**Six-axis arc welding robot, with floor stand and wire feed**

**Who it is for**
- Job shops that weld frames and brackets in small batches. Dealers sell, install and service the robot.
- 300 a year.

**What it must do**
- Reach 1,454 mm from its turning axis to the wrist centre.
- Carry 10 kg at the tool face, torch included, with the load's centre up to 100 mm in front of that face and 50 mm off its axis.
- Turn at least 150° each way on its stand, tilt the torch 90° each way and twist it 180° each way.
- Move its three main axes at 150°/s or more.
- Return to a point within ±0.1 mm.
- Weld at 350 A, 60% duty, from a 300 mm wire spool (EN ISO 544 S 300) carried on the robot.

**What it must fit**
- Torch cables that dealers stock: 28 mm thick, bent to no less than three diameters of radius. The cable must not catch on work or fixtures.
- Torch mounts: 90 h7 spigot, eight M6 on a 76 mm circle, one 4 mm pin.
- Integrators' own risers: four M16 on a 270 mm square, two 12 mm dowels 200 by 280 mm apart.
- Supply: 220 V three-phase, 3.8 kVA.

**Size and mass**
- Floor contact within 700 by 600 mm.
- 340 kg at most, stand and feeder included.

**Surroundings, safety and service**
- Indoors, with spatter, grinding dust and fume. IP54 for drives and electrical connectors.
- ISO 10218-1. If a main axis runs away at full speed, the main structure must stay sound.
- A dealer can change any one motor's lead without drawing out the others.

---

## What 10 kg at full stretch asks of each axis

Reach is 170 mm of shoulder offset, a 614 mm lower arm, and √(640² + 200²) = 670 mm from elbow to wrist: 1,454 mm. I assume 22 kg for the lower arm with its reducer carriers, 28 kg for elbow and feeder, 10 kg for the forearm and 5 kg for the wrist.

| Axis | Needed | Drive gives, rated / peak |
|---|---|---|
| J1 turn | about 90 kg·m² stretched, turret and motor rotor included; 1,225 / 90 = 14 rad/s², so 150°/s in 0.19 s | 490 / 1,225 N·m |
| J2 shoulder | (22×0.31 + 28×0.61 + 10×1.03 + 5×1.28 + 10×1.50) × 9.81 ≈ 550 N·m | 720 / 1,960 |
| J3 elbow | (10×0.42 + 5×0.67 + 10×0.89) × 9.81 ≈ 160 N·m, plus some 20 for the elbow's own weight | 400 / 1,029 |
| J4 roll | 98 N × 0.22 m + 2 for the wrist ≈ 24 N·m | 33 / 92 |
| J5 bend | the same 24 N·m | 28 / 57 |
| J6 twist | 98 N × 0.05 m ≈ 5 N·m | 10 / 21 |

J2's motor sets its rating: 9.55 N·m × 101 × 0.75 ≈ 720. J1 to J3 use cycloidal reducers, whose main bearings also carry the links. J4 to J6 use strain wave units. The stretched arm tilts J1's bearings with about 670 N·m; the reducer's maker has to confirm that moment with the dynamic loads added.

## Choices that shape the arm

| Question | Chosen | Rejected, and why |
|---|---|---|
| Torch cable | through J4 and J6 | Outside: a loop of 84 mm radius stands about 100 mm off the forearm and sweeps the fixtures |
| Cables past J1 | twisted over 600 mm, reaching down into the stand | Kept inside the base: at most 230 mm is free under the turret's clip, and 167 / 0.23 = 730°/m |
| Wire spool | on the turret | On the elbow: 15 kg × 0.61 m adds 90 N·m to J2 |
| Lower arm | aluminium casting | Iron: about 20 kg more at mid-length, 60 N·m on J2 |

## A wrist with a hole through it

The cable's line must stay free, so the wrist motors sit beside it and drive by toothed belts. J4's reducer has a 55 mm bore; inside it a guide tube keeps the torch cable off the wrist's leads. The tightest place is a 30 mm throat at each end of the tube, for a 28 mm cable.

The J5 and J6 motors lie across the forearm's root, above the cable. Their belts run down the outsides of a fork that is 194 mm wide over its covers. J6 ends in a 25:24 bevel pair round a hollow flange shaft. The pair is shimmed to 0.02 mm of play: 0.02 / 36 × 58 mm = 0.03 mm at the contact tip.

The feeder sits behind the elbow on the roll axis, so the torch cable starts straight.

## Nine lines through a turning joint

Motor and feeder cables, trunks, gas hose and the 70 mm² welding cable pack to 1.2 √Σd² = 36 mm. They pass a 52 mm sleeve. One clip on the turret and one on a hanger below the base leave 600 mm free: 167 / 0.6 = 278°/m, against the 360°/m that I specify to the cable supplier.

The price is depth. The loop under the hanger reaches 455 mm below the arm's foot, so any riser must be that deep and have a window for it.

## Stopping a runaway

J1 and J2 strike a 20 mm S355 pin 25 mm from its socket. It turns fully plastic at d³/6 × 345 / 25 ≈ 18 kN, above J2's own 1,960 / 0.122 = 16 kN. It hardens to an estimated 34 kN while it bends. The lower arm's lug then sees 34 kN × 37 mm over a 37 by 43 mm root, about 110 MPa; the casting yields at 165. The pin slides out and is renewed.

ISO 10218-1 asks for a way to adjust J1's stop. The base therefore has three sockets, one at the rear and one 115° to each side, and a second pin with its sleeve and set screw comes in the box. One pin alone at the side would only shift the turn, so a side pin is always paired with the rear one or with the other side's. The turret's dog meets a pin asin(27 / 126) = 12° before its socket: at 168° for the rear pin, at 103° for a side one. The integrator sets the controller's limits to match. The side sockets have the same boss as the rear one, and the drum's wall beside them runs down to the foot.

J3 has a 14 mm neck that starts to bend at about 10 kN, which is also what its motor can push at peak. A hard drive into that stop may therefore cost a pin.

## Holding steel to aluminium

Sixteen M10 hold the lower arm on J2's carrier. Friction carries 16 × 38 kN × 0.054 m × 0.15 = 4,900 N·m. A bare screw head would press 38 kN on 106 mm², 360 MPa. A laser-cut steel ring spreads that to about 110 MPa. J3 has sixteen M8 and its own ring, for 2,400 N·m. A pilot centres each joint; a dowel in a radial slot sets only the angle.

## Materials and processes at 300 a year

This volume suits sand castings, mostly with 1.5° of draft and 2.5 mm of stock on machined faces. Dies would wear out after many times this number.

| Pieces | Material | Process |
|---|---|---|
| Base, turret | ductile iron | sand cast, milled; their weight stays near J1 |
| Lower arm, elbow, forearm, wrist, covers | A356-T6 | sand castings, all but the wrist and covers cored; milled |
| Stand | S235 | sawn hollow section, laser-cut plates, welded; top ground flat |
| Brackets, hanger, post, motor plates | S235, spool bracket S355 | laser cut; brackets, hanger and post folded |
| J1 gears | 16MnCr5 | hobbed, case hardened |
| Flange shaft, bevel pinion, input shafts | 42CrMo4 | turned, milled; bevel teeth induction hardened and lapped |
| Trunnions, J1 sleeve, wrist liner | C45 | turned; running seats of trunnions and liner ground |
| Pulleys, tubes, ear cap, torch adapter | 6061-T6 | turned, or sawn from tube; anodised |
| Cable bushes, spool hub | acetal | turned |
| Spool cover | polycarbonate | vacuum formed |

Motors, reducers, bearings, belts, torch, feeder and connectors are bought.

## Building and servicing it

The turret, J1 reducer and base are joined first, then the sleeve and the clipped harness go in from below. This unit is lowered on the stand with the hanger through its window. Shoulder drive, lower arm, prebuilt elbow, forearm and prebuilt wrist follow. Belts are tensioned by sliding the motor plates.

J3 to J6 leads have plugs at both ends and meet at a junction box on the elbow. The J1 stop pin is drawn through a plugged hand hole in the turret's floor. The hole stands over the rear socket at −30° of J1, and over the side ones at −95° and +35°. The side sockets' set screws are reached from outside the drum.

## Check against the brief

| Target | Verdict |
|---|---|
| Reach 1,454 mm | met |
| 10 kg with the stated offsets | to be tested: the static torques hold, J5 closest at 24 of 28 N·m, but J1's tilting moment is still to be confirmed |
| Turn 150°, tilt 90°, twist 180° | met by the axes: ±167°, −105° to +110°, ±210°. Open for the torch cable, which J4 and J6 together twist by (190 + 210) / 0.79 = 510°/m: its maker has to confirm that, or the controller must limit their sum |
| 150°/s on main axes | met: 169°/s; J3, the slowest, could reach 3,000 rpm / 105 × 6 = 171°/s |
| ±0.1 mm | to be tested |
| 350 A at 60% | to be tested; the cable is specified for 400 A |
| S 300 spool, torch mount pattern | met: hub 50 by 104 mm for a 50.5 mm bore and 103 mm width; 90 h7, eight M6 on 76 mm, one 4 mm pin hole |
| Torch cable radius of three diameters | to be tested: I estimate three up to about 112° of J5 and 2.6 at +130°, so the controller ends J5's travel at +110°, with 3 + 2 × 0.4 / 18 = 3.04. The cable is a wearing part |
| Torch cable clear of the work | to be tested; it runs inside J4 and J6, but bows freely between the fork's beams |
| Integrators' risers | bolts and dowels fit; missed on risers that are shallower than 455 mm or have no window |
| 3.8 kVA | to be tested on a real duty cycle; the motors are rated at 5.8 kW together, so the draw of the hardest cycle has to be worked out first |
| Floor contact | met: 600 by 500 mm |
| 340 kg | met by estimate: 170 arm + 118 stand + 15 welding gear = 303 kg |
| IP54 | missed at the J4 motor, whose flat plugs stand in the open with no seal: they need sealed plugs or a hood. The rest is to be tested; the cable ways in base, arm and elbow are open and drain |
| ISO 10218-1 | to be tested with the cabinet; J1's stop can be set to 168° or 103° on each side |
| Runaway leaves the structure sound | to be tested; J2's lug has 110 of 165 MPa, J3's pin socket an estimated 150. That is too close for an estimate: the bent pin's force must be measured, and the socket deepened if it is higher |
| One lead changed alone | met for J3 to J6, but for J5 and J6 the feeder, torch cable and guide tube must come out first; missed for J1 and J2, whose cables share the clipped bundle |

## To do next

The model below lacks the box of item 1, the spacer of item 3 and the seal of item 4. All four items hold up its release.

1. Put a junction box on the turret, as on the elbow, with a plugged lead each to J1 and J2. Room for it has to be found, and the twisted part below is still changed whole.
2. Measure the torch cable's bend at +110° of J5. By my estimate it only just keeps its three diameters there.
3. Ask the buyer: are the integrators' risers 455 mm deep, with a window? If not, a hollow spacer must go under the base, and it lifts the arm.
4. Give the J4 motor sealed plugs, or a hood over its flat ones.

design.py (build123d, millimetres) builds the pieces and their assembly, and ends with product, the parts list, where each made piece names the folder of its shop programs. Its other words: bodies: what moves as one, the first standing still; joins: how the copies of a body hold; joints: a tree, each at 0 in the pose drawn; couples: gears, screws, belts and cables; cables: drawn only; order: each copy with the way it comes from, and how far; show: about six seconds of the product at work; stands: false if it is held, hung or bolted down; mounted: what a wall, door or bench holds; yearly: how many are made in a year; spec: the ratings, loads, sizes and flows of such a product; drives: what moves each axis; tools: tool points with their payload; unit: two parts of one bought reducer or screw. Part 1 of 6:

FILE: design.py
"""Six-axis hollow-wrist arc welding robot, 1454 mm reach, 10 kg, on a box pedestal.

Each link has its own frame: +X forward, +Y to the robot's left (the motor side), +Z up at the zero pose.
Turned outlines are (diameter, z) corners, with a chamfer as a third size. Flat outlines are (x, y) corners,
with a radius as a third size, or rounds (x, y, radius) that a taut line runs round, hollow where negative.
"""
import math
from bisect import bisect
from collections import namedtuple
from functools import cache, partial
from itertools import accumulate

from build123d import *


X, Y, Z = Vector(1, 0, 0), Vector(0, 1, 0), Vector(0, 0, 1)
Holes = namedtuple("Holes", "spots out d depth kind through", defaults=("drill", False))
Seat = namedtuple("Seat", "face steps")
Mark = namedtuple("Mark", "face angle start end depth")
Fold = namedtuple("Fold", "start end outline holes tabs", defaults=((),))
Servo = namedtuple("Servo", "size corner flange pilot spigot circle screw shaft reach key stack brake cap cap_d sockets shelves")
Reducer = namedtuple("Reducer", "flange body hub bore lip seat length circle count screw hub_circle hub_count hub_screw thread bearing races")
Gear = namedtuple("Gear", "module teeth width")
Stay = namedtuple("Stay", "face outline clips")


def facing(out, x=0, y=0, z=0):
    """The plane through a point that looks along out."""
    return Plane((x, y, z), x_dir=Y if abs(out.X) > 0.99 else X - out * out.X, z_dir=out)


def polar(radius, angle, centre=(0, 0)):
    return centre[0] + radius * math.cos(math.radians(angle)), centre[1] + radius * math.sin(math.radians(angle))


def ring(face, circle, count, start=0):
    """Evenly spaced spots on a bolt circle."""
    return [face.from_local_coords(polar(circle / 2, start + 360 * k / count)) for k in range(count)]


def corners(width, height):
    return [(i * width / 2, j * height / 2) for i, j in ((1, 1), (-1, 1), (-1, -1), (1, -1))]


def clip_eye(bore):
    """The middle of a P-clip's loop, from its screw."""
    return Vector(bore / 2 + CLIP_TAB, 0, bore / 2 + CLIP_BAND + 0.2)


# ---------------------------------------------------------------- Standards
PITCH = {3: 0.5, 4: 0.7, 5: 0.8, 6: 1, 8: 1.25, 10: 1.5, 12: 1.75, 16: 2}
CLEAR = {3: 3.4, 4: 4.5, 5: 5.5, 6: 6.6, 8: 9, 10: 11, 16: 18}
CAP_HEAD = {3: (5.5, 2.5), 4: (7, 3), 5: (8.5, 4), 6: (10, 5), 8: (13, 6), 10: (16, 8), 16: (24, 14)}  # ISO 4762 head and key
BUTTON_HEAD = {4: (7.6, 2.2, 2.5)}  # ISO 7380 head, height and key
KEYWAY = {5: 2.3, 6: 2.8}  # DIN 6885 depth in the hub
RUN_OUT = 2.5  # pitches of drilled hole under a blind thread
LEAD_IN = 0.5
EDGE_BREAK = 0.5  # on the cut edges of large pieces that a hand meets; the small pieces are tumbled
SLIP = 0.04  # comes off a spigot
TIGHT = 0.02  # interference of a bearing's ring
DRAFT = 1.5
STOCK = 2.5  # on cast faces that are machined
GASKET_SHEET, GASKET = 1, 0.8  # flat rubber, free and squeezed
LASER_HOLE = 4.8  # for M4 in 4.76 plate
DOWEL_FLOAT = 2  # beside a pilot or another dowel, a dowel sets only the angle: it enters a radial slot that is so much longer than wide
# At zero, a gauge pin passes both holes of J1 and of J5, and a gauge key both notches of J2, J3, J4 and J6
MARK_WIDTH = 4

# ---------------------------------------------------------------- Skeleton and pose
PEDESTAL_HEIGHT = 500
SHOULDER_X, SHOULDER_Z = 170, 459
ARM_LENGTH = 614
ROLL_Z, FOREARM_LENGTH = 200, 640
FLANGE_X = 115
POSE = {"J1": 0, "J2": 2.5, "J3": 47.5, "J4": 52, "J5": 45, "J6": 0}
TRAVEL = {"J1": (-167, 167), "J2": (-90, 155), "J3": (-98, 82), "J4": (-190, 190), "J5": (-105, 110), "J6": (-210, 210)}

# ---------------------------------------------------------------- Bought drives
# The reducers have the outside diameters, ratios and ratings of the sizes named; their lengths, pilots and bolt circles are estimates
MAIN_SERVO = Servo(130, 22, 14, 110, 5, 145, 8, 22, 55, 6, 107, 36, 22, 88, (23, 16), (63, 42))
ELBOW_SERVO = MAIN_SERVO._replace(stack=77)
WRIST_SERVO = Servo(60, 6, 7, 50, 3, 70, 5, 14, 30, 5, 56, 26, 18, 58, (17, 10), (30, 30))
ROLL_SERVO = WRIST_SERVO._replace(stack=74)
CAP_STEP, CAP_CROWN, CAP_BADGE, CAP_SCREW_CIRCLE = 5, 68, 26, 78  # the large motors' end caps
MOTOR_FLUTE, MOTOR_FLUTES = (5, 1.5), (-27, -9, 9, 27)  # along their sides
SOCKET_HEIGHT, PLUG_THREAD = 10, 8  # round sockets: M23 for the large motors' power, M16 for their encoders, M12 for the other leads of the junction box
ENCODER_PLUG = [(16, 0), (21, 0, 1), (21, 14, 1), (17, 14), (17, 22), (11, 28), (0, 28), (0, PLUG_THREAD), (16, PLUG_THREAD)]
POWER_PLUG = [(23, 0), (28, 0, 1), (28, 12, 1), (25, 12), (25, 38, 4), (0, 38), (0, PLUG_THREAD), (23, PLUG_THREAD)]
POWER_TAIL, POWER_TAIL_Z = [(0, 0), (20, 0), (20, 22), (23, 22), (23, 34, 2), (0, 34)], 23.5
STRAIGHT_PLUG = [*POWER_PLUG[:4], (25, 36, 1), (21, 36), (21, 48, 2), (0, 48), *POWER_PLUG[-2:]]
LEAD_THREAD = 12
LEAD_PLUG = [(LEAD_THREAD, 0), (16, 0, 1), (16, 12, 0.5), (14.5, 12), (14.5, 34, 1), (0, 34), (0, PLUG_THREAD), (LEAD_THREAD, PLUG_THREAD)]
FLAT_SOCKET, FLAT_PLUG, PLUG_WALL, LATCH = (14, 5), (26, 10.5), 1.5, 0.4  # the small motors' latching connectors: length and height
J1_REDUCER = Reducer(222, 182, 150, 58, 6, (32, 52), 68, 204, 8, 8, 118, 8, 10, 20, (146, 170, 12), (12, 44))
J2_REDUCER = Reducer(189, 160, 140, 42, 6, (22, 40), 58, 176, 16, 8, 108, 16, 10, 18, (132, 152, 10), (10, 42))
J3_REDUCER = Reducer(159, 130, 110, 42, 6, (24, 40), 58, 145, 16, 6, 84, 16, 8, 18, (104, 122, 10), (10, 42))
J4_REDUCER = Reducer(142, 118, 104, 55, 8, (14, 24), 48, 131, 8, 5, 84, 12, 5, 13, (96, 112, 10), (11,))
J5_REDUCER = Reducer(90, 90, 68, 40, 8, (8, 19), 19, 82, 8, 3, 54, 8, 4, 8, (62, 74, 5), (9,))
J6_REDUCER = Reducer(80, 80, 60, 20, 8, (8, 19), 19, 73, 8, 3, 40, 6, 4, 7, (55, 66, 5), (9,))
CYCLOID_BACK = {J2_REDUCER: (124, 70), J3_REDUCER: (96, 65)}  # the carrier's hold flange: diameter, end
WAVE = {J4_REDUCER: (79, 26, 60), J5_REDUCER: (48, 10, 18), J6_REDUCER: (42, 10, 18)}  # generator: diameter, from, to
WAVE_FLANGE = (104, 11)  # the J4 generator's input flange, outside the flexspline
O_RING_CORD, O_RING_GROOVE, O_RING_IN = 2, (1.5, 2.7), 8  # squeezed 25%, groove filled 78%
HUB_O_RING = 50
SUN = Gear(1.25, 18, 10)
SUN_HUB, SUN_NECK, SUN_START = 40, 19, 8
INPUT_SEAL = (SUN_HUB, 55, 8)
# Where a grease port is tapped right through, its plug has a flange with a captive seal, and tightens on a spot face
SEALING_PLUGS, PLUG_SPOT = {8: (12, 3, 6), 12: (17, 3, 12)}, 2  # flange, its height, length of thread
# Stops 1 to 5 degrees beyond the controller's limits. A runaway bends a soft steel pin, which slides into its socket, is held by a set screw and is renewed in place
# J1 and J2: struck 25 from its socket, the pin yields at 18 kN, above the motors' 16 kN, and hardens to 34 kN; 32 degrees take up the 350 J of the stretched arm.
STOP_D, STOP_SOCKET, STOP_FREE, STOP_LEVER, STOP_SLEEVE_D, STOP_SET = 20, 30, 38, 25, 26, (6, 8)
STOP_PIN = [(0, -STOP_SOCKET), (STOP_D - SLIP, -STOP_SOCKET, 1), (STOP_D - SLIP, STOP_FREE, 1), (0, STOP_FREE)]
STOP_SLEEVE = [(STOP_D, 0), (STOP_SLEEVE_D, 0, 0.5), (STOP_SLEEVE_D, STOP_FREE - 1, 1), (STOP_D, STOP_FREE - 1)]  # bonded to its pin, and renewed with it
J3_NECK, J3_NECK_SUNK, J3_SOCKET, J3_STOP_FREE = 14, 8, 48, 22
ELBOW_STOP_PIN = [(0, -J3_SOCKET), (STOP_D - SLIP, -J3_SOCKET, 1), (STOP_D - SLIP, -J3_NECK_SUNK, 0.5), (J3_NECK - SLIP, -J3_NECK_SUNK, 1), (J3_NECK - SLIP, J3_STOP_FREE, 1), (0, J3_STOP_FREE)]
BUFFER = [(J3_NECK, 0), (STOP_SLEEVE_D, 0, 0.5), (STOP_SLEEVE_D, J3_STOP_FREE - 1, 1), (J3_NECK, J3_STOP_FREE - 1)]

# ---------------------------------------------------------------- Pedestal
PLATE, GUSSET = 19.05, 9.53
COLUMN, COLUMN_WALL, COLUMN_RADIUS = (406.4, 203.2), 9.525, 19
TOP_FACED = 18.6  # the top plate is ground flat after welding
COLUMN_HEIGHT = PEDESTAL_HEIGHT - PLATE - TOP_FACED
TOP_PLATE, VENT = (490, 420, 10), 40
TOP_WINDOW = (210, 90, 20, (-60, 0))  # the harness hangs through it, and the base covers it
FOOT_PLATE, ANCHORS, ANCHOR_HOLE = (600, 500, 20), (520, 420), 22
TOP_PLATE_FACES, FOOT_PLATE_FACE = (facing(-Z), facing(Z, z=TOP_FACED)), facing(Z, z=PLATE)
FOOT_GUSSET, FOOT_GUSSET_X = [(0, 0), (120, 0), (120, 15), (15, 160), (0, 160)], 115
TOP_GUSSET = [(0, 0), (0, -100), (15, -100), (90, -15), (90, 0)]
BOLT_SQUARE, DOWELS = 270, [(100, -140), (-100, 140)]
TOOLING_HOLES = Holes([Vector(x, y, PLATE) for x, y in corners(300, 120)], Z, CLEAR[6], PLATE, "drill", True)  # they hold the foot on the mill, and the column covers them
PEDESTAL_TAPS = Holes([Vector(x, y, TOP_FACED) for x, y in corners(BOLT_SQUARE, BOLT_SQUARE)], Z, 16, TOP_FACED, "tap", True)
PEDESTAL_DOWELS = Holes([Vector(x, y, TOP_FACED) for x, y in DOWELS], Z, 12, 12, "ream")
# A round dowel places the base, and a diamond one sets only its angle: its two lands lie across the line that joins them
DIAMOND_HEAD, DIAMOND_SUNK, DIAMOND = 11.9, 1, [(4.4, 0), (0, 7.6), (-4.4, 0), (0, -7.6)]
DIAMOND_ANGLE = math.degrees(math.atan2(DOWELS[1][1], DOWELS[1][0]))
STUD_TAP = Holes([Vector(164, 198, TOP_FACED)], Z, 8, TOP_FACED, "tap", True)
EARTH_STUD, STUD_HEXAGON = [(0, -12), (8, -12, 0.6), (8, 22, 0.6), (0, 22)], (14, 9)
EDGE_TAPS = Holes([Vector(-TOP_PLATE[0] / 2, y, TOP_FACED / 2) for y in (-188, 188)], -X, 8, 14, "tap")

# ---------------------------------------------------------------- Base
SOLE, FOOT_TOP, BOX_TOP, DRUM_TOP = 6, 25, 146, 172
FOOT = [(160, -160, 12), (160, 160, 12), (-178, 160, 8), (-178, -160, 8)]
FOOT_RELIEF = 90
DRUM_D, BASE_WALL = 308, 9
BOX_REAR = -281
DRUM_RIM, BOX_FACE = facing(Z, z=DRUM_TOP), facing(-X, BOX_REAR)
BOX_PLAN = [(-60, 118), (-204, 118, 14), (-204, 159, 10), (-286.8, 159), (-286.8, -159), (-204, -159, 10), (-204, -118, 14), (-60, -118)]
BOX_ROOM = [(-85, 107), (-215, 107, 20), (-215, 148, 6), (-269, 148, 6), (-269, -148, 6), (-215, -148, 6), (-215, -107, 20), (-85, -107)]
BOX_WINDOW, BOX_MIDDLE = (276, 100, 10), 76
DECK_UNDER, J1_FACE, DECK_TOP = 80, 98, 102  # the deck that carries the reducer
BASE_WELL = [(0, DECK_TOP + STOCK), (170, DECK_TOP + STOCK), (180, 97), (281, 97, 4), (285, 180), (0, 180)]
BASE_CELLAR = [(0, -10), (290, -10), (284, 88, 5), (160, 88), (148, DECK_UNDER - STOCK), (0, DECK_UNDER - STOCK)]
J1_SLEEVE_D, J1_STOP_R, J1_STOP_Z, STOP_BOSS, STOP_FACE = 56, 126, 113, 44, 28
BASE_SEAT = Seat(facing(Z, z=DECK_TOP), [(J1_REDUCER.hub, DECK_TOP - J1_FACE), (J1_REDUCER.bore, DECK_TOP - DECK_UNDER + STOCK)])
FOOT_GRIP, DECK_FACED, J1_HUB_CLOCK = 23, 160, 22.5
FOOT_HOLES = Holes([Vector(x, y, 0) for x, y in corners(BOLT_SQUARE, BOLT_SQUARE)], -Z, CLEAR[16], FOOT_TOP, "drill", True)
FOOT_SPOTS = Holes([p + Z * FOOT_TOP for p in FOOT_HOLES.spots], Z, 28, FOOT_TOP - FOOT_GRIP, "spot")
FOOT_DOWELS = Holes([Vector(x, y, 0) for x, y in DOWELS], -Z, 12, 14, "ream")
DECK_HOLES = Holes(ring(facing(-Z, z=DECK_UNDER), J1_REDUCER.hub_circle, J1_REDUCER.hub_count, J1_HUB_CLOCK), -Z, CLEAR[10], DECK_TOP - DECK_UNDER, "drill", True)
WEEP_HOLES = Holes(ring(facing(Z, z=BASE_WELL[2][1]), 244, 4, 45), Z, CLEAR[6], BASE_WALL, "drill", True)  # they hold it on the mill too
SLEEVE_CIRCLE, SLEEVE_FLANGE, SLEEVE_BORE = 72, 4, 52
SLEEVE_TAPS = Holes(ring(facing(-Z, z=DECK_UNDER), SLEEVE_CIRCLE, 4), -Z, 4, 10, "tap")
STOP_BOSS_DEPTH = 38
# The pin stands in the rear socket. A second one comes in the box: a pin in a side socket ends the turn at 103 degrees on that side
J1_SIDE_STOPS = (115, -115)
J1_STOP = Holes([Vector(-J1_STOP_R, 0, J1_STOP_Z), *[Vector(*polar(J1_STOP_R, a), J1_STOP_Z) for a in J1_SIDE_STOPS]], Z, STOP_D, STOP_SOCKET, "ream")
J1_STOP_DRIFT = J1_STOP._replace(d=CLEAR[8], depth=STOP_BOSS_DEPTH, kind="drill", through=True)  # it drains the socket
J1_STOP_SET = Holes([Vector(-153, 0, J1_STOP_Z - STOP_SOCKET / 2)], -X, STOP_SET[0], 18, "tap", True)  # the key reaches it through the battery hatch
J1_SIDE_SETS = [Holes([Vector(*polar(153, a), J1_STOP_Z - STOP_SOCKET / 2)], X.rotate(Axis.Z, a), STOP_SET[0], 18, "tap", True) for a in J1_SIDE_STOPS]
# Fresh grease goes in at the side of the drum, along a rib and up through the reducer's carrier; the old leaves by the roof of the gear chamber
J1_PORT_AT, J1_PORT_D, J1_PORT_O_RING, J1_INLET_Z, J1_INLET_RIB = (0, -J1_REDUCER.hub_circle / 2), 8, 10, 88, 22
J1_INLET = Holes([Vector(0, -151, J1_INLET_Z)], -Y, 12, 92, "port")
J1_PORT = Holes([Vector(*J1_PORT_AT, J1_FACE)], Z, J1_PORT_D, J1_FACE - J1_INLET_Z + 4)
J1_PORT_SEAT = J1_PORT._replace(d=J1_PORT_O_RING + 2 * O_RING_CORD, depth=O_RING_GROOVE[0], kind="spot")
J1_ZERO_X = -234
BASE_ZERO = Holes([Vector(J1_ZERO_X, 0, BOX_TOP)], Z, 6, 9, "ream")
SMALL_BOSS, CELLAR_BOSS_Z = 18, 71
BASE_EARTH_TAP = Holes([Vector(-110, 54, CELLAR_BOSS_Z)], -Z, 6, 10, "tap")
PANEL_SCREWS = [(y, z) for y in (-146, 0, 146) for z in (-58, 58)]
PANEL_TAPS = Holes([Vector(BOX_REAR, y, BOX_MIDDLE + z) for y, z in PANEL_SCREWS], -X, 5, 9, "tap")

# Connector plate: x to the robot's right, y up
PANEL, PANEL_SHEET = (308, 132, 6), 4.76
PANEL_FACES = (facing(-Z), facing(Z, z=PANEL_SHEET))
HAN_X, HAN_CUT, HAN_SCREWS = (-108, -42), (35, 82, 3), (32, 103)  # size 16 B heavy-duty connector
HAN_FLANGE, HAN_FOOT, HAN_BODY, HAN_HEIGHT, HOOD_HEIGHT = (45, 115, 5), 5.5, (43, 94, 5), 29, 72  # the foot includes its own gasket
HOOD_GLAND = [(0, 0), (32, 0), (32, 8), (28, 8), (28, 12), (31, 12), (31, 24), (24, 30), (0, 30)]
HOOD_SHOULDER, HOOD_TOP, HOOD_PANEL = 24, 68, [(-34, 28, 3), (34, 28, 3), (25, 63, 3), (-25, 63, 3)]
LOCK_PEG, LOCK_PEG_Y, LOCK_PEG_Z, LOCK_NECK = (4, HAN_BODY[0] / 2 + 3), 24, 11, 3.3  # pivots on the housing, and pegs on the hood over which the locks snap
# Coding pins take the place of the inserts' screws: a housing has pins at two corners and bushes at the others, its hood the reverse
CODE_SPOTS, CODE_PIN, POWER_CODE, SIGNAL_CODE = corners(27, 77.5), (4, 12), (0, 3), (0, 1)
WELD_SOCKET_AT, WELD_SOCKET_THREAD = (98, -8), 20
WELD_SOCKET = [(0, -22), (20, -22), (20, 0), (36, 0), (36, 6), (30, 8), (30, 24, 2), (13, 24), (13, 6), (0, 6)]
SOCKET_HOLE, SOCKET_COLLAR = 26, 3
SOCKET_INSULATOR = [(20.2, -2.3), (SOCKET_HOLE - 0.3, -2.3), (SOCKET_HOLE - 0.3, 0), (38, 0), (38, SOCKET_COLLAR), (20.2, SOCKET_COLLAR)]
GAS_AT = [(116, 34), (88, 34)]  # the second is a spare
UNION_PLUG = [(0, 16), (5, 16), (5, 28), (11, 28), (11, 33, 1), (0, 33)]
GAS_UNION = [(5, -14), (12, -14), (12, 0), (17, 0), (17, 7), (13, 7), (13, 18), (16, 18), (16, 28, 1), (5, 28)]
EARTH_AT, EARTH_WASHER, EARTH_LUG = (122, -38), 0.7, 1
HATCH, HATCH_AT, HATCH_SHEET, HATCH_WINDOW, HATCH_SCREWS = (84, 104, 5), (27, 0), 3.04, (72, 82, 3), corners(60, 93)  # the cells come out on it
BOARD, BOARD_THICKNESS, BOARD_SCREWS, STANDOFF = (70, 80, 3), 1.6, (60, 70), 10
BOARD_SOCKET_X, CELL_Y, CELL_PEG, CELL_PEG_AT = 26, 20, 2.64, (23.25, -6)  # Keystone 2460 holders

# ---------------------------------------------------------------- J1 gearing
CENTRE_GEAR, J1_PINION = Gear(2, 73, 16), Gear(2, 23, 18)
BACKLASH = 0.12
J1_MOTOR_ANGLE, J1_MOTOR_Z = 120, 228
J1_MOTOR_AT = polar(CENTRE_GEAR.module * (CENTRE_GEAR.teeth + J1_PINION.teeth) / 2, J1_MOTOR_ANGLE)
J1_INPUT = [(60, 40), (84, 40), (84, 48), (96, 48), (96, 58), (84, 58), (84, 77, 0.5), (60, 77)]
GEAR_Z, GEAR_CIRCLE, GEAR_RECESS = 172, 72, 3
CENTRE_GEAR_BLANK = [(84, 0, 0.5), (150, 0, 0.5), (150, 16, 0.5), (60, 16, 0.5), (60, GEAR_RECESS), (84, GEAR_RECESS)]
GEAR_HOLES = Holes(ring(facing(Z, z=CENTRE_GEAR.width), GEAR_CIRCLE, 6), Z, CLEAR[5], CENTRE_GEAR.width - GEAR_RECESS, "drill", True)
GEAR_TAPS = Holes(ring(facing(Z, z=GEAR_Z + GEAR_RECESS - J1_FACE), GEAR_CIRCLE, 6), Z, 5, 10, "tap")
PINION_BLANK = [(22, 0, 0.5), (50, 0, 0.5), (50, 18, 0.5), (40, 18), (40, 34, 0.5), (22, 34, 0.5)]
PINION_SET = Holes([Vector(0, 20, 26)], Y, 6, 10, "tap", True)
J1_SLEEVE = [(SLEEVE_BORE, 0, 1.5), (86, 0, 0.5), (86, SLEEVE_FLANGE, 0.5), (J1_REDUCER.bore - SLIP, SLEEVE_FLANGE), (J1_REDUCER.bore - SLIP, 36), (J1_SLEEVE_D - SLIP, 39),
             (J1_SLEEVE_D - SLIP, 156, 1), (SLEEVE_BORE, 156, 0.5)]
SLEEVE_GROOVE = (J1_REDUCER.bore - 2 * O_RING_GROOVE[0], 29, 29 + O_RING_GROOVE[1])
SLEEVE_HOLES = Holes(ring(facing(-Z), SLEEVE_CIRCLE, 4), -Z, CLEAR[4], SLEEVE_FLANGE, "drill", True)
SLEEVE_SEAL = (J1_SLEEVE_D, 72, 8)

# ---------------------------------------------------------------- Turret
TURRET_REAR, TURRET_WALL, TURRET_FLOOR, RIM_Z = -32, 8, 185, 300
TURRET_ROWS = [(175, -8, 176), (240, 6, 180), (300, 28, 183), (350, 53, 184), (405, 76, 185), (470, 86, 185)]  # z, front centre, radius
RIM_CURVE = [(30, RIM_Z), (95, 307), (170, 334), (225, 374), (260, 420), (278, 462)]
RIM_LAND = [(140, 344), (78, 374), (46, 400), (20, 417), (-4, 427)]  # the same rim seen from the front
RIGHT_WALL_R = 187
HEAD_R, HEAD_Y, J2_MOTOR_FACE = 103, -50, 170
UPRIGHT = [(56, 180), (150, 180), (188, 280), (233, 352), (257, 405), (262, SHOULDER_Z), (69, SHOULDER_Z)]
UPRIGHT_POCKET = [(78, 222, 10), (148, 222, 10), (190, 316, 10), (150, 348, 10), (84, 348, 10)]
UPRIGHT_WEB = 16
J1_CASE_Z, GEAR_ROOF = J1_FACE + J1_REDUCER.seat[1], 198
GEAR_DOME = [(0, J1_CASE_Z - STOCK), (226, J1_CASE_Z - STOCK), (229, 180), (226, 190), (190, 208), (0, 208)]
GEAR_CHAMBER = [(0, 140), (177, 140), (175, 164), (165, 164), (163, GEAR_ROOF - STOCK), (0, GEAR_ROOF - STOCK)]
MOTOR_BOSS, SLEEVE_BOSS, BOLT_BOSS = 128, 86, 24
PINION_BOSS, PINION_BOSS_Z = 76, 157  # it closes the gear chamber round the pinion
J1_DOG = (J1_STOP_R, 20, 28, J1_STOP_Z + STOP_LEVER)  # radius, depth, width, lower end: it meets the stop at 168 degrees
DOG_ROOT = (34, 50, 10, (120, 0))
REAR_LUG = [(-195, 178), (-246, 178, 3), (-248, 197, 4), (-222, 199, 8), (-205, 222)]
REAR_LUG_WIDTH = 34
TURRET_ZERO = Holes([Vector(J1_ZERO_X, 0, REAR_LUG[0][1])], -Z, BASE_ZERO.d, 21, "ream", True)
SPOOL_PAD_Y, SPOOL_PAD_X, SPOOL_PAD_WIDTH = 190, (-50, 36), 34
SPOOL_TAPS = Holes([Vector(x, SPOOL_PAD_Y, z) for x in SPOOL_PAD_X for z in (197, 256)], Y, 8, 14, "tap")
TURRET_SEAT = Seat(facing(-Z, z=J1_CASE_Z), [(J1_REDUCER.body, 17), (170, GEAR_ROOF - J1_CASE_Z), (SLEEVE_SEAL[1], GEAR_ROOF + SLEEVE_SEAL[2] - J1_CASE_Z), (58, J1_MOTOR_Z + STOCK - J1_CASE_Z)])
J1_CASE_CLOCK = J1_MOTOR_ANGLE + 22.5
J1_CASE_TAPS = Holes(ring(facing(Z, z=J1_CASE_Z), J1_REDUCER.circle, J1_REDUCER.count, J1_CASE_CLOCK), -Z, 8, 18, "tap")
J1_MOTOR_SEAT = Seat(facing(Z, *J1_MOTOR_AT, J1_MOTOR_Z), [(MAIN_SERVO.pilot + 2 * O_RING_GROOVE[1], O_RING_GROOVE[0]), (MAIN_SERVO.pilot, 6), (56, 63)])
J1_MOTOR_TAPS = Holes(ring(J1_MOTOR_SEAT.face, MAIN_SERVO.circle, 4, J1_MOTOR_ANGLE + 45), Z, 8, 14, "tap")
J2_SEAT = Seat(facing(-Y, SHOULDER_X, HEAD_Y, SHOULDER_Z), [(J2_REDUCER.body, 19), (128, 31), (INPUT_SEAL[1], 39), (46, 45)])
J2_CASE_TAPS = Holes(ring(J2_SEAT.face, J2_REDUCER.circle, J2_REDUCER.count), -Y, 8, 15, "tap")
J2_MOTOR_SEAT = Seat(facing(Y, SHOULDER_X, 0, SHOULDER_Z), [(MAIN_SERVO.pilot, 6)])
J2_MOTOR_TAPS = Holes(ring(J2_MOTOR_SEAT.face, MAIN_SERVO.circle, 4, 45), Y, 8, 14, "tap")
J2_STOP_R, J2_LUG_ANGLE, LUG, LUG_Y, LUG_BLEND = 122, 108, (36, 42), -58, 12
J2_STOP_Y = LUG_Y + STOP_LEVER
J2_STOPS = Holes([facing(-Y, SHOULDER_X, J2_STOP_Y, SHOULDER_Z).from_local_coords(polar(J2_STOP_R, J2_LUG_ANGLE - end - over)) for end, over in zip(TRAVEL["J2"], (-20, 20))],
                 -Y, CLEAR[8], STOP_BOSS_DEPTH, "drill", True)
J2_SOCKETS = [Seat(facing(-Y, *spot), [(STOP_D, STOP_SOCKET)]) for spot in J2_STOPS.spots]
J2_STOP_SETS = [Holes([spot + Y * STOP_SOCKET / 2 + out * STOP_BOSS / 2], out, STOP_SET[0], 13, "tap", True) for spot, out in zip(J2_STOPS.spots, (-X, X))]
STOP_ROOM = 46  # for the pin to bend in
# At -30 degrees of J1 this hand hole stands over the base's stop pin, which is seen and drawn out through it
HAND_HOLE_D, HAND_HOLE_AT = 46, polar(135, 210)
HAND_HOLE = Seat(facing(Z, *HAND_HOLE_AT, 200), [(53, 17), (HAND_HOLE_D, 53)])
HAND_PLUG_Z = HAND_HOLE.face.origin.Z - HAND_HOLE.steps[0][1]
HAND_PLUG = [(0, -7), (HAND_HOLE_D + 0.8, -7, 1), (HAND_HOLE_D + 0.8, 0), (50, 0), (50, 2), (HAND_HOLE_D - 7, 2), (HAND_HOLE_D - 7, -4), (0, -4)]
TURRET_MARK = Mark(J2_SEAT.face, J2_LUG_ANGLE, HEAD_R - 4, HEAD_R + 3, 12)
LID_R, LID_INNER_R, LID_FRONT, LID_SHEET = 182, 118, -112, 1.9
LID_TAPS = Holes([Vector(*polar(172, a, (TURRET_REAR, 0)), RIM_Z) for a in (126, 162, 198, 234)], Z, 5, 10, "tap")
RIM_CLIP_TAP = Holes([Vector(TURRET_REAR, -172, RIM_Z)], Z, 6, 10, "tap")
DRAIN_HOLES = Holes([Vector(x, y, TURRET_FLOOR) for x, y in ((105, 100), (105, -100), (-150, 0))], Z, CLEAR[6], TURRET_FLOOR - TURRET_ROWS[0][0], "drill", True)
J1_GREASE = Holes([Vector(*polar(66, a), GEAR_DOME[-1][1] - PLUG_SPOT) for a in (215, 265)], Z, 8, 8, "tap", True)  # outlet and vent
J2_GREASE = [Holes([Vector(SHOULDER_X, -25, SHOULDER_Z) + way * HEAD_R], way, 8, HEAD_R - 63, "port") for way in (Z.rotate(Axis.Y, 15), Z.rotate(Axis.Y, -75))]

# ---------------------------------------------------------------- Lower arm: along it, back, front, outer, inner, fullness, parting
ARM_PARTING, ARM_WALL = -120, 7
ARM_ROWS = [(*row, (6, 5), ARM_PARTING) for row in (
    (-94, -94, 94, -138, -92), (15, -96, 90, -142, -92), (110, -106, 60, -158, -95), (190, -114, 38, -172, -101), (285, -117, 28, -178, -104),
    (380, -111, 29, -174, -103), (455, -102, 38, -162, -98), (525, -91, 57, -148, -93), (600, -80, 78, -138, -92), (693, -79, 79, -138, -92))]
ARM_ROOM_ROWS = [(155, -111, 46, -167, -99, *ARM_ROWS[0][5:]), *ARM_ROWS[3:7], (482, -98, 44, -157, -96, *ARM_ROWS[0][5:])]
ARM_PLANE = Plane((0, 0, 0), x_dir=Z, z_dir=Y)
CARRIER_Y, ARM_FACE, ARM_POCKET_Y, ARM_FLOOR, ARM_OUTSIDE = -90, -86, -115, -121, -160
ARM_HUBS = [(0, J2_REDUCER, 166, 140), (ARM_LENGTH, J3_REDUCER, 136, 113)]  # z, reducer, boss, screw pocket
ARM_SEATS = [Seat(facing(Y, 0, ARM_FACE, z), [(r.hub, ARM_FACE - CARRIER_Y), (HUB_O_RING + 2 * O_RING_CORD, ARM_FACE - CARRIER_Y + O_RING_GROOVE[0]), (30, 12)]) for z, r, boss, pocket in ARM_HUBS]
ARM_HOLES = [Holes(ring(facing(Y, 0, CARRIER_Y, z), r.hub_circle, r.hub_count), Y, CLEAR[r.hub_screw], CARRIER_Y - ARM_POCKET_Y, "drill", True) for z, r, boss, pocket in ARM_HUBS]
# Steel rings spread the hub screws' 38 and 24 kN to 110 MPa on the casting; friction then holds 4900 N m at J2 and 2400 at J3
RING_SHEET, RING_EDGE = 4.76, 5
CLAMP_RINGS = {r: [r.hub_circle + k * (CLEAR[r.hub_screw] + 2 * RING_EDGE) for k in (-1, 1)] for r in (J2_REDUCER, J3_REDUCER)}
RING_SEATS = {r: (bore - 1, outside + 1) for r, (bore, outside) in CLAMP_RINGS.items()}
HUB_DOWEL_ANGLE = 180 / J2_REDUCER.hub_count
HUB_DOWEL_AT = polar(33, HUB_DOWEL_ANGLE)
ARM_DOWELS = Holes([facing(Y, 0, CARRIER_Y, hub[0]).from_local_coords(HUB_DOWEL_AT) for hub in ARM_HUBS], Y, 6.02, 9)
CARRIER_DOWEL = Holes([Vector(HUB_DOWEL_AT)], -Z, 6, 8)
ARM_VENTS = Holes([Vector(0, ARM_FLOOR, hub[0]) for hub in ARM_HUBS], -Y, 8, ARM_FACE - ARM_SEATS[0].steps[-1][1] - ARM_FLOOR, "port")  # grease vents
J3_STOP_R, J3_LUG_ANGLE = 102, 251
ARM_LUGS = [(polar(J2_STOP_R, J2_LUG_ANGLE), J2_LUG_ANGLE), (polar(J3_STOP_R, J3_LUG_ANGLE, (0, ARM_LENGTH)), J3_LUG_ANGLE)]
ARM_MARKS = [Mark(facing(Y, x, LUG_Y, z), -angle, -LUG[0] / 2 - 4, LUG[0] / 2 + 4, 6) for (x, z), angle in ARM_LUGS]
LUG_HOLES = Holes([mark.face.origin for mark in ARM_MARKS], Y, 6, 10)
ARM_WINDOWS, ARM_WINDOW = [(-26, 180), (-26, 450)], (84, 46)  # harness ways
CLIP_Y, CLIP_PAD, CLIP_PAD_AT, CLIP_PITCH = -193, (14, 256, 5), (-68, 308), 90  # a rib that the vises grip too
CLIP_TAPS = Holes([Vector(CLIP_PAD_AT[0], CLIP_Y, CLIP_PAD_AT[1] + k * CLIP_PITCH / 2) for k in (-1, 1)], -Y, 6, 9.5, "tap")
ARM_EARTH_TAP = Holes([Vector(CLIP_PAD_AT[0], CLIP_Y, 420)], -Y, 6, 10, "tap")
TRUNK_TAPS = Holes([Vector(-49, -176, z) for z in (100, 520)], -Y, 6, 10, "tap")
CLIP_BORE, HARNESS_BORE, TRUNK_BORE, CLIP_TAB, CLIP_WIDTH, CLIP_BAND = 30, 35, 24, 10, 15, 2

# ---------------------------------------------------------------- J1 harness
# It twists along the axis between two clips that grip it: one on a post on the turret, the other at the foot of a hanger that reaches from the base into the pedestal.
# Each cable's diameter, and its place in those clips
HARNESS = {"weld": (16, -9.2, -2.2), "power": (12.5, 11.2, -0.4), "encoder": (11, 5.5, -10.6), "gas": (8, -3.8, -12.9), "feeder": (8, 1.6, 3.1),
           "J1 power": (10, -6, 10.9), "J1 encoder": (5, -12.8, 7.7), "J2 power": (10, 7.2, 10.2), "J2 encoder": (5, 1, 14.9)}
HARNESS_REACH, _, HARNESS_RISE = clip_eye(HARNESS_BORE)
TWIST_TOP, TWIST_LENGTH, TWIST_SPREAD = 250, 600, 2.4  # the upper clip; the free length; how far the slack opens the bundle under the sleeve
TWIST_FOOT = TWIST_TOP - CLIP_WIDTH - TWIST_LENGTH
ENTRY_X, ENTRY_Z, DROP_BEND, LOOP_BEND = -118, 44, 55, 65  # the hanger's first clip, the bend down to its second, and the loop under its third
DROP_X, DROP_Z = ENTRY_X + CLIP_WIDTH / 2 + DROP_BEND, ENTRY_Z - DROP_BEND - CLIP_WIDTH / 2
# Hanger and post are stays with the same foot, which is folded from the outline's first edge and sits in a recess in a cast pad
STAY_SHEET, STAY_RADIUS, STAY_PLAY, STAY_LIP, POST_SEAT = 6.35, 8, 0.3, 6, 220
STAY_WIDTH, STAY_LENGTH, STAY_CORNER = 46, 27, 10
STAY_FOOT = [(0, 0), (STAY_WIDTH, 0), (STAY_WIDTH, STAY_LENGTH, STAY_CORNER), (0, STAY_LENGTH, STAY_CORNER)]
STAY_SCREWS = [(x, STAY_LENGTH - STAY_CORNER) for x in (STAY_CORNER, STAY_WIDTH - STAY_CORNER)]
HANGER_X, HANGER_FOLD, POST_X, POST_FOLD = -128, CELLAR_BOSS_Z - STAY_SHEET - STAY_RADIUS, -92, POST_SEAT + STAY_SHEET + STAY_RADIUS
STAY_TIP = CLIP_TAB - HARNESS_REACH
HANGER = Stay(facing(-Y, y=-HARNESS_RISE),
              [(HANGER_X + STAY_WIDTH, HANGER_FOLD), (HANGER_X, HANGER_FOLD), (HANGER_X, 0, 20), (-70, TWIST_FOOT - CLIP_TAB, 4), (STAY_TIP, TWIST_FOOT - CLIP_TAB, 4),
               (STAY_TIP, TWIST_FOOT + CLIP_TAB, 4), (-52, -250, 60), (-52, 0, 20)],
              [(ENTRY_X, ENTRY_Z - HARNESS_REACH), (DROP_X - HARNESS_REACH, DROP_Z), (-HARNESS_REACH, TWIST_FOOT)])
POST = Stay(Plane((0, HARNESS_RISE, 0), x_dir=-X, z_dir=Y),
            [(POST_X, POST_FOLD), (POST_X + STAY_WIDTH, POST_FOLD), (STAY_TIP, TWIST_TOP - CLIP_TAB, 4), (STAY_TIP, TWIST_TOP + CLIP_TAB, 4), (POST_X, TWIST_TOP + CLIP_TAB, 4)],
            [(-HARNESS_REACH, TWIST_TOP)])

# ---------------------------------------------------------------- Elbow housing
ELBOW_REAR, ELBOW_LEFT, ELBOW_RIGHT, J3_MOTOR_Y = -85, 21, -46, 25
ELBOW_WEB = [(-82, -86, 18), (46, -86, 70), (272, 132, 20), (272, 200), (108, 200), (108, 112, 20), (70, 90, 30), (-82, 90, 24)]
ELBOW_ROOM = [(92, 24, 10), (146, 24, 10), (226, 101, 6), (226, 118, 6), (124, 118, 8), (92, 84, 10)]
ELBOW_WALL, ELBOW_EDGE = 7, 12
BRACKET_PAD, BRACKET_FACE = (-60, 56), facing(-X, ELBOW_REAR)
ROLL_FRONT, BARREL_D = 280, 152
BARREL = [(0, 98), (BARREL_D, 98), (BARREL_D, ROLL_FRONT + 2 * STOCK), (0, ROLL_FRONT + 2 * STOCK)]
BARREL_ROOM = [(0, 80), (76, 80), (76, 129), (97, 136), (136, 136, 5), (136, 246, 5), (112, 246), (112, 267), (137, 267), (137, 300), (0, 300)]
ROLL_MOTOR_Y, ROLL_MOTOR_X = 119.3, 122  # centres of a 440-5M belt
CASE_REAR, CASE_FRONT, CASE_WALL, CASE_MARGIN = 100, 137, 10, 1
BELT_CASE = [(0, 0, 88), (ROLL_MOTOR_Y, 0, 53)]
ROLL_BEARING, ROLL_BEARING_X, ROLL_BOSS = (70, 90, 10), 116, 104
MOTOR_WINDOW, SOCKET_NOTCH, SOCKET_NOTCH_AT = (68, 63, 8), (30, 20, 7), (0, 27)  # the notch lets the roll motor's sockets by; its plugs go on afterwards
MOTOR_COLLAR, COLLAR_TAB, COLLAR_FOAM = (70.9, 64.4, 9), (32, 22, 8), 6  # closed-cell foam, squeezed by up to 32% between the roll motor and its window
J4_FACE = 288
J4_SEAT = Seat(facing(X, ROLL_FRONT, 0, ROLL_Z), [(J4_REDUCER.flange + 1, ROLL_FRONT - J4_FACE + J4_REDUCER.seat[1]), (J4_REDUCER.body, 35)])
J4_CASE_TAPS = Holes(ring(facing(X, J4_FACE - J4_REDUCER.seat[1], 0, ROLL_Z), J4_REDUCER.circle, J4_REDUCER.count), X, 5, 12, "tap")
J4_MARK_ANGLE = -45
BARREL_MARK = Mark(J4_SEAT.face, J4_MARK_ANGLE, BARREL_D / 2 - 6, BARREL_D / 2 + 3, 6)
ROLL_BEARING_SEAT = Seat(facing(-X, ROLL_BEARING_X - 2, 0, ROLL_Z), [(ROLL_BEARING[1], 23)])  # the bearing is pressed on its tube and floats in here
ROLL_EARS = [(-22, -41), (-22, 41)]
ROLL_PLATE = [(30, -30, 8), (30, 30, 8), (-10, 30, 4), (-10, 48, 5), (-34, 48, 5), (-34, -48, 5), (-10, -48, 5), (-10, -30, 4)]
ROLL_PLATE_TAPS = Holes([Vector(ROLL_MOTOR_X, ROLL_MOTOR_Y + y, ROLL_Z + z) for y, z in ROLL_EARS], -X, 4, 9, "tap")
CASE_SCREWS = [polar(83, a) for a in (85, 150, 210, 275)] + [polar(48, a, (ROLL_MOTOR_Y, 0)) for a in (-62, 0, 62)]
CASE_TAPS = Holes([Vector(CASE_REAR, y, ROLL_Z + z) for y, z in CASE_SCREWS], -X, 4, 12, "tap")
ROLL_COVER_DEPTH, COVER_WALL, COVER_EDGE, COVER_BOSS, COVER_GRIP, COVER_STOCK, SCALLOP = 26, 4, 9, 13, 3.5, 5, 9.525
ROLL_SEAL, SEAL_BOSS, LEAD_BUSH_PILOT, LEAD_BUSH_CIRCLE = (54, 65, 8), 90, 2, 75
ROLL_COVER_SEAT = Seat(facing(Z, z=ROLL_COVER_DEPTH), [(ROLL_SEAL[1], ROLL_SEAL[2] + LEAD_BUSH_PILOT), (56, 13.5)])
LEAD_BUSH_TAPS = Holes(ring(ROLL_COVER_SEAT.face, LEAD_BUSH_CIRCLE, 3, 90), Z, 4, 7, "tap")
J3_SEAT = Seat(facing(-Y, y=HEAD_Y), [(J3_REDUCER.body, 19), (104, 56), (INPUT_SEAL[1], 64), (46, 70)])
J3_CASE_TAPS = Holes(ring(J3_SEAT.face, J3_REDUCER.circle, J3_REDUCER.count), -Y, 6, 16, "tap")
J3_PAD, J3_MOTOR_PAD = 162, 136
J3_MOTOR_SEAT = Seat(facing(Y, y=J3_MOTOR_Y), [(ELBOW_SERVO.pilot, 6)])
J3_MOTOR_TAPS = Holes(ring(J3_MOTOR_SEAT.face, ELBOW_SERVO.circle, 4, 45), Y, 8, 19, "tap")
BUFFER_BOSS = 40
J3_STOPS = [J3_SEAT.face.from_local_coords(polar(J3_STOP_R, J3_LUG_ANGLE + end + over)) for end, over in zip(TRAVEL["J3"], (-24, 24))]
J3_SOCKETS = [Seat(facing(-Y, *spot), [(STOP_D, J3_SOCKET)]) for spot in J3_STOPS]
J3_STOP_SETS = [Holes([spot + Y * 30 + out * BUFFER_BOSS / 2], out, STOP_SET[0], 11, "tap", True) for spot, out in zip(J3_STOPS, (-X, X.rotate(Axis.Y, 45)))]
ELBOW_MARK = Mark(J3_SEAT.face, J3_LUG_ANGLE, 85, 94, 15)
TIE_PLATE, TIE_SLOTS = [(-7, -7, 4), (18, -7), (18, -14, 2), (40, -14, 2), (40, 14, 2), (18, 14, 2), (18, 7), (-7, 7, 4)], [(29, -6), (29, 6)]  # for a cable tie, under a motor screw
GREASE_PAD, GREASE_PAD_AT, GREASE_PAD_HALF = (26, 16, 3), (12, -82), 10

J3_GREASE = [Holes([Vector(x, 0, z)], way, 8, abs(z) - 43, "port") for x, z, way in ((-20, 90, Z), (GREASE_PAD_AT[0], GREASE_PAD_AT[1] - GREASE_PAD[1] / 2, -Z))]
PORT_AT, PORT_D, PORT_BOSS, PORT_Y, PORT_CIRCLE = (134, 62), 42, 66, 34, 53
PORT_FACE = facing(Y, PORT_AT[0], PORT_Y, PORT_AT[1])
PORT_TAPS = Holes(ring(facing(-Y, PORT_AT[0], PORT_Y, PORT_AT[1]), PORT_CIRCLE, 4, -25), Y, 4, 10, "tap")
GROMMET = [(19, -2), (35, -2), (35, 0), (30, 0), (30, LID_SHEET), (35, LID_SHEET), (35, LID_SHEET + 2), (19, LID_SHEET + 2)]  # its hole passes an M23 plug
RAIL_X, RAIL, RAIL_TOP = (162, 221), (22, 42), 290  # mounting rails on the barrel: width, half length
RAIL_TAPS = Holes([Vector(x, y, RAIL_TOP) for x in RAIL_X for y in (-30, 30)], Z, 6, 12, "tap")
JUNCTION, JUNCTION_X, JUNCTION_Y, JUNCTION_EARS = (70, 76, 42), 200, -82, 84
JUNCTION_TAPS = Holes([Vector(JUNCTION_X + k * JUNCTION_EARS / 2, JUNCTION_Y, ROLL_Z) for k in (-1, 1)], -Y, 4, 9, "tap")
JUNCTION_PITCH, JUNCTION_LEVEL = 17, 22
# Power and encoder of J3 to J6
JUNCTION_SOCKETS = [*[facing(-Y, x, -JUNCTION[1] / 2, JUNCTION_LEVEL + z) for x, z in ((-19, 0), (7, 10), (7, -10), (25, 0))],
                    *[facing(-X, -JUNCTION[0] / 2, k * JUNCTION_PITCH, JUNCTION_LEVEL) for k in (-0.6, -1.6, 0.6, 1.6)]]
JUNCTION_PLUGS = [STRAIGHT_PLUG, *[LEAD_PLUG] * 7]

# Roll drive
BELT_PITCH, BELT_WIDTH, BELT_BACK, PITCH_LINE, GROOVE = 5, 9, 1.7, 0.57, (3.3, 2.1)  # HTD 5M
PULLEY_TEETH, ROLL_TEETH, PULLEY_FACE = 32, 48, 10.5
PULLEY_D, ROLL_PULLEY_D = (round(n * BELT_PITCH / math.pi - 2 * PITCH_LINE, 2) for n in (PULLEY_TEETH, ROLL_TEETH))
PULLEY_END, PULLEY_SPIGOT, PRESS = 12, 40, 0.09  # interference of turned aluminium pieces
PULLEY = [(14, -4, 0.5), (24, -4, 0.5), (24, -1.5), (55, -1.5), (55, 0), (PULLEY_D, 0), (PULLEY_D, PULLEY_FACE), (PULLEY_SPIGOT + PRESS, PULLEY_FACE),
          (PULLEY_SPIGOT + PRESS, PULLEY_END, 0.3), (14, PULLEY_END, 0.5)]
PULLEY_FLANGE = [(PULLEY_SPIGOT, PULLEY_FACE, 0.2), (55, PULLEY_FACE, 0.6), (55, PULLEY_END), (PULLEY_SPIGOT, PULLEY_END)]  # on the motors' pulleys, to keep the belts on
PULLEY_SET = Holes([Vector(0, PULLEY_D / 2, 5)], Y, 4, PULLEY_D / 2 - 6, "tap", True)
PULLEY_OUT = 19  # from the motor's face to the teeth
ROLL_PULLEY = [(70, -13, 0.5), (76, -13, 0.5), (76, -2), (80, -2), (80, 0), (ROLL_PULLEY_D, 0), (ROLL_PULLEY_D, PULLEY_FACE), (56.5, PULLEY_FACE, 0.3), (56.5, -3), (70, -3)]
TUBE_X, TUBE_LENGTH, TUBE_FLANGE, TUBE_CIRCLE, WAVE_CIRCLE = 106, 122, 5, 63, 96
ROLL_TUBE = [(56.5, 0, 0.3), (69.9, 0, 0.5), (69.9, 9.5), (70 + TIGHT, 10), (70 + TIGHT, 20), (74, 20), (74, TUBE_LENGTH - TUBE_FLANGE), (107, TUBE_LENGTH - TUBE_FLANGE, 0.5), (107, TUBE_LENGTH + 2, 0.3),
             (WAVE_FLANGE[0], TUBE_LENGTH + 2, 0.5), (WAVE_FLANGE[0], TUBE_LENGTH), (67, TUBE_LENGTH), (67, 26), (56.5, 22)]
TUBE_TAPS = Holes(ring(facing(-Z), TUBE_CIRCLE, 4), -Z, 3, 8, "tap")
TUBE_HOLES = Holes(ring(facing(Z, z=TUBE_LENGTH), WAVE_CIRCLE, 4), Z, CLEAR[4], TUBE_FLANGE, "drill", True)
WAVE_TAPS = Holes(ring(facing(Z, z=WAVE[J4_REDUCER][2]), WAVE_CIRCLE, 4), Z, 4, WAVE_FLANGE[1], "tap", True)
ROLL_PULLEY_HOLES = Holes(ring(facing(Z, z=PULLEY_FACE), TUBE_CIRCLE, 4), Z, CLEAR[3], PULLEY_FACE + 3, "drill", True)
SLEEVE_COLLAR, SLEEVE_GRIP = 62, 7
ROLL_SLEEVE = [(50.8, -SLEEVE_GRIP, 0.5), (SLEEVE_COLLAR + PRESS, -SLEEVE_GRIP, 0.5), (SLEEVE_COLLAR + PRESS, -0.2), (ROLL_SEAL[0], -0.2), (ROLL_SEAL[0], 215, 0.6), (50.8, 215, 0.5)]
# A greased tube inside the sleeve keeps the torch cable off the wrist's leads, which wind round it. It lies between the shoulders of two acetal bushes,
# one in the forearm's root and one on the roll cover. Each lead snaps into a keyhole in both, so it is held at each side of J4 and meets no metal edge.
# With the rear bush unscrewed the tube slides out, and the leads pass with their plugs on.
GUIDE_D, GUIDE_WALL, GUIDE_GRIP, GUIDE_PLAY, GUIDE_LENGTH = 34.925, 2.4, 10, 0.2, 241.5
GUIDE_BORE, GUIDE_SEAT = GUIDE_D - 2 * GUIDE_WALL, GUIDE_D + GUIDE_PLAY
GUIDE_TUBE = [(GUIDE_BORE, 0, 0.5), (GUIDE_D, 0, 0.5), (GUIDE_D, GUIDE_LENGTH, 0.5), (GUIDE_BORE, GUIDE_LENGTH, 0.5)]
THROAT, THROAT_END, ROOT_BORE, ROOT_BUSH_FLANGE, LEAD_BUSH_FLANGE = 30, 13, 55, 4, 6
BELL_MOUTH = [(THROAT + 4, THROAT_END), (THROAT, GUIDE_GRIP + 1), (THROAT, GUIDE_GRIP), (GUIDE_SEAT, GUIDE_GRIP)]
ROOT_BUSH = [(GUIDE_SEAT, 0, 0.5), (SLEEVE_COLLAR + PRESS, 0), (SLEEVE_COLLAR + PRESS, ROOT_BUSH_FLANGE, 0.4), (ROOT_BORE - 0.1, ROOT_BUSH_FLANGE),
             (ROOT_BORE - 0.1, THROAT_END, 0.5), *BELL_MOUTH]  # the sleeve's collar shuts it in
LEAD_BUSH = [(GUIDE_SEAT, 1, 0.5), (55, 1), (55, -LEAD_BUSH_PILOT), (ROLL_SEAL[1] - 0.1, -LEAD_BUSH_PILOT, 0.5), (ROLL_SEAL[1] - 0.1, 0), (85, 0), (85, LEAD_BUSH_FLANGE, 1),
             (60, LEAD_BUSH_FLANGE), (60, THROAT_END, 1.5), *BELL_MOUTH]
LEAD_BUSH_HOLES = Holes(ring(facing(Z, z=LEAD_BUSH_FLANGE), LEAD_BUSH_CIRCLE, 3, 90), Z, CLEAR[4], LEAD_BUSH_FLANGE, "drill", True)
WRIST_LEADS, SWITCH_LEAD = (7, 5), 4  # power and encoder; collision switch
LANE_R, KEYHOLE_NECK = 21.6, 0.85
BORE_LANES = list(zip((*WRIST_LEADS, *WRIST_LEADS, SWITCH_LEAD), (126, 150, 54, 30, -20)))  # diameter and angle

# ---------------------------------------------------------------- Forearm, about the wrist centre
FORK_SIDE = [(0, 0, 56), (-235, -385, 500), (-341, 101, 14), (-341, 12, 14), (-215, -382, -380)]
FORK_GAP, FORK_FLOOR, FORK_SEAM, FORK_COVER_DEPTH, FORK_RIM = 65, 71, 80, 16, 5.5
FORK_CLEAR, FORK_WEB = 67, 72  # the beams as cast, beside the machined gap and floor
FORK_PAD = [(0, FORK_GAP - STOCK), (60, FORK_GAP - STOCK), (71, FORK_CLEAR + 1), (0, FORK_CLEAR + 1)]  # its cone leads the wrist in
FORK_KNOB, FORK_KNOB_AT = [(0, 59), (11, 59, 2), (14, FORK_CLEAR), (0, FORK_CLEAR)], (-140, -6)
ROOT_X, ROOT_INSIDE, ROOT_D = -357, -338, 148
ROOT_HUB = [(0, ROOT_X - 2 * STOCK), (ROOT_D, ROOT_X - 2 * STOCK), (ROOT_D, -250), (0, -250)]
ROOT_SLOPE = [(-328, -90), (-322, -40, 60), (-262, 3), (-240, 3), (-240, -90)]
TUNNEL_TOP, TUNNEL_RADIUS, ARCH_X, ARCH_DEPTH = 33, 32, -85, 87
BAY = (-345, -150, 50, 39)  # motor bay: rear, front, half width, floor
WRIST_MOTOR_Y, WRIST_MOTOR_Z, BELT_CENTRES = 60, 72, {1: 305, -1: 225}  # J5 left on a 770-5M belt, J6 right on a 610-5M
WRIST_MOTOR_X = {side: -math.sqrt(c ** 2 - WRIST_MOTOR_Z ** 2) for side, c in BELT_CENTRES.items()}
MOTOR_SHEET, MOTOR_SLOT = 4.76, 4
BAY_WINDOW, PLUG_ROOM = (77, 63, 8), 9  # longer on the side of the plugs, so that a motor passes with them on
FORK_EARS = [(x + PLUG_ROOM * (x > 0), y) for x, y in corners(82, 24)]
FORK_PLATE = [(x * i + more * (i > 0), y * j, 3) for i, j in ((1, 1), (-1, 1), (-1, -1), (1, -1)) for x, y, more in ((50, 19, PLUG_ROOM), (30, 30, 0))[::i * j]]
PLATE_POCKET = [(x * i + PLUG_ROOM * (i > 0), y * j, 7) for i, j in ((1, 1), (-1, 1), (-1, -1), (1, -1)) for x, y in ((52.5, 22), (33, 33))[::i * j]]
FORK_PLATE_TAPS = {s: Holes([Vector(WRIST_MOTOR_X[s] + s * x, s * WRIST_MOTOR_Y, WRIST_MOTOR_Z + z) for x, z in FORK_EARS], Y * s, 4, WRIST_MOTOR_Y - BAY[2], "tap", True) for s in (1, -1)}
FORK_SCREWS = [(-346, 7), (-346, 106), (-255, 109.5), (-130, 98), (-30, 65), (50, 0), (-70, -24), (-215, 4)]
FORK_TAPS = {s: Holes([Vector(x, s * FORK_SEAM, z) for x, z in FORK_SCREWS], Y * s, 4, 8, "tap") for s in (1, -1)}
ROOT_BUSH_X = J4_FACE - FOREARM_LENGTH + SLEEVE_GRIP
ROOT_SEAT = Seat(facing(-X, ROOT_X), [(J4_REDUCER.hub, 5), (SLEEVE_COLLAR, ROOT_BUSH_X + ROOT_BUSH_FLANGE - ROOT_X), (ROOT_BORE, 20)])
ROOT_MARK = Mark(ROOT_SEAT.face, -J4_MARK_ANGLE, ROOT_D / 2 - 3, ROOT_D / 2 + 3, 6)
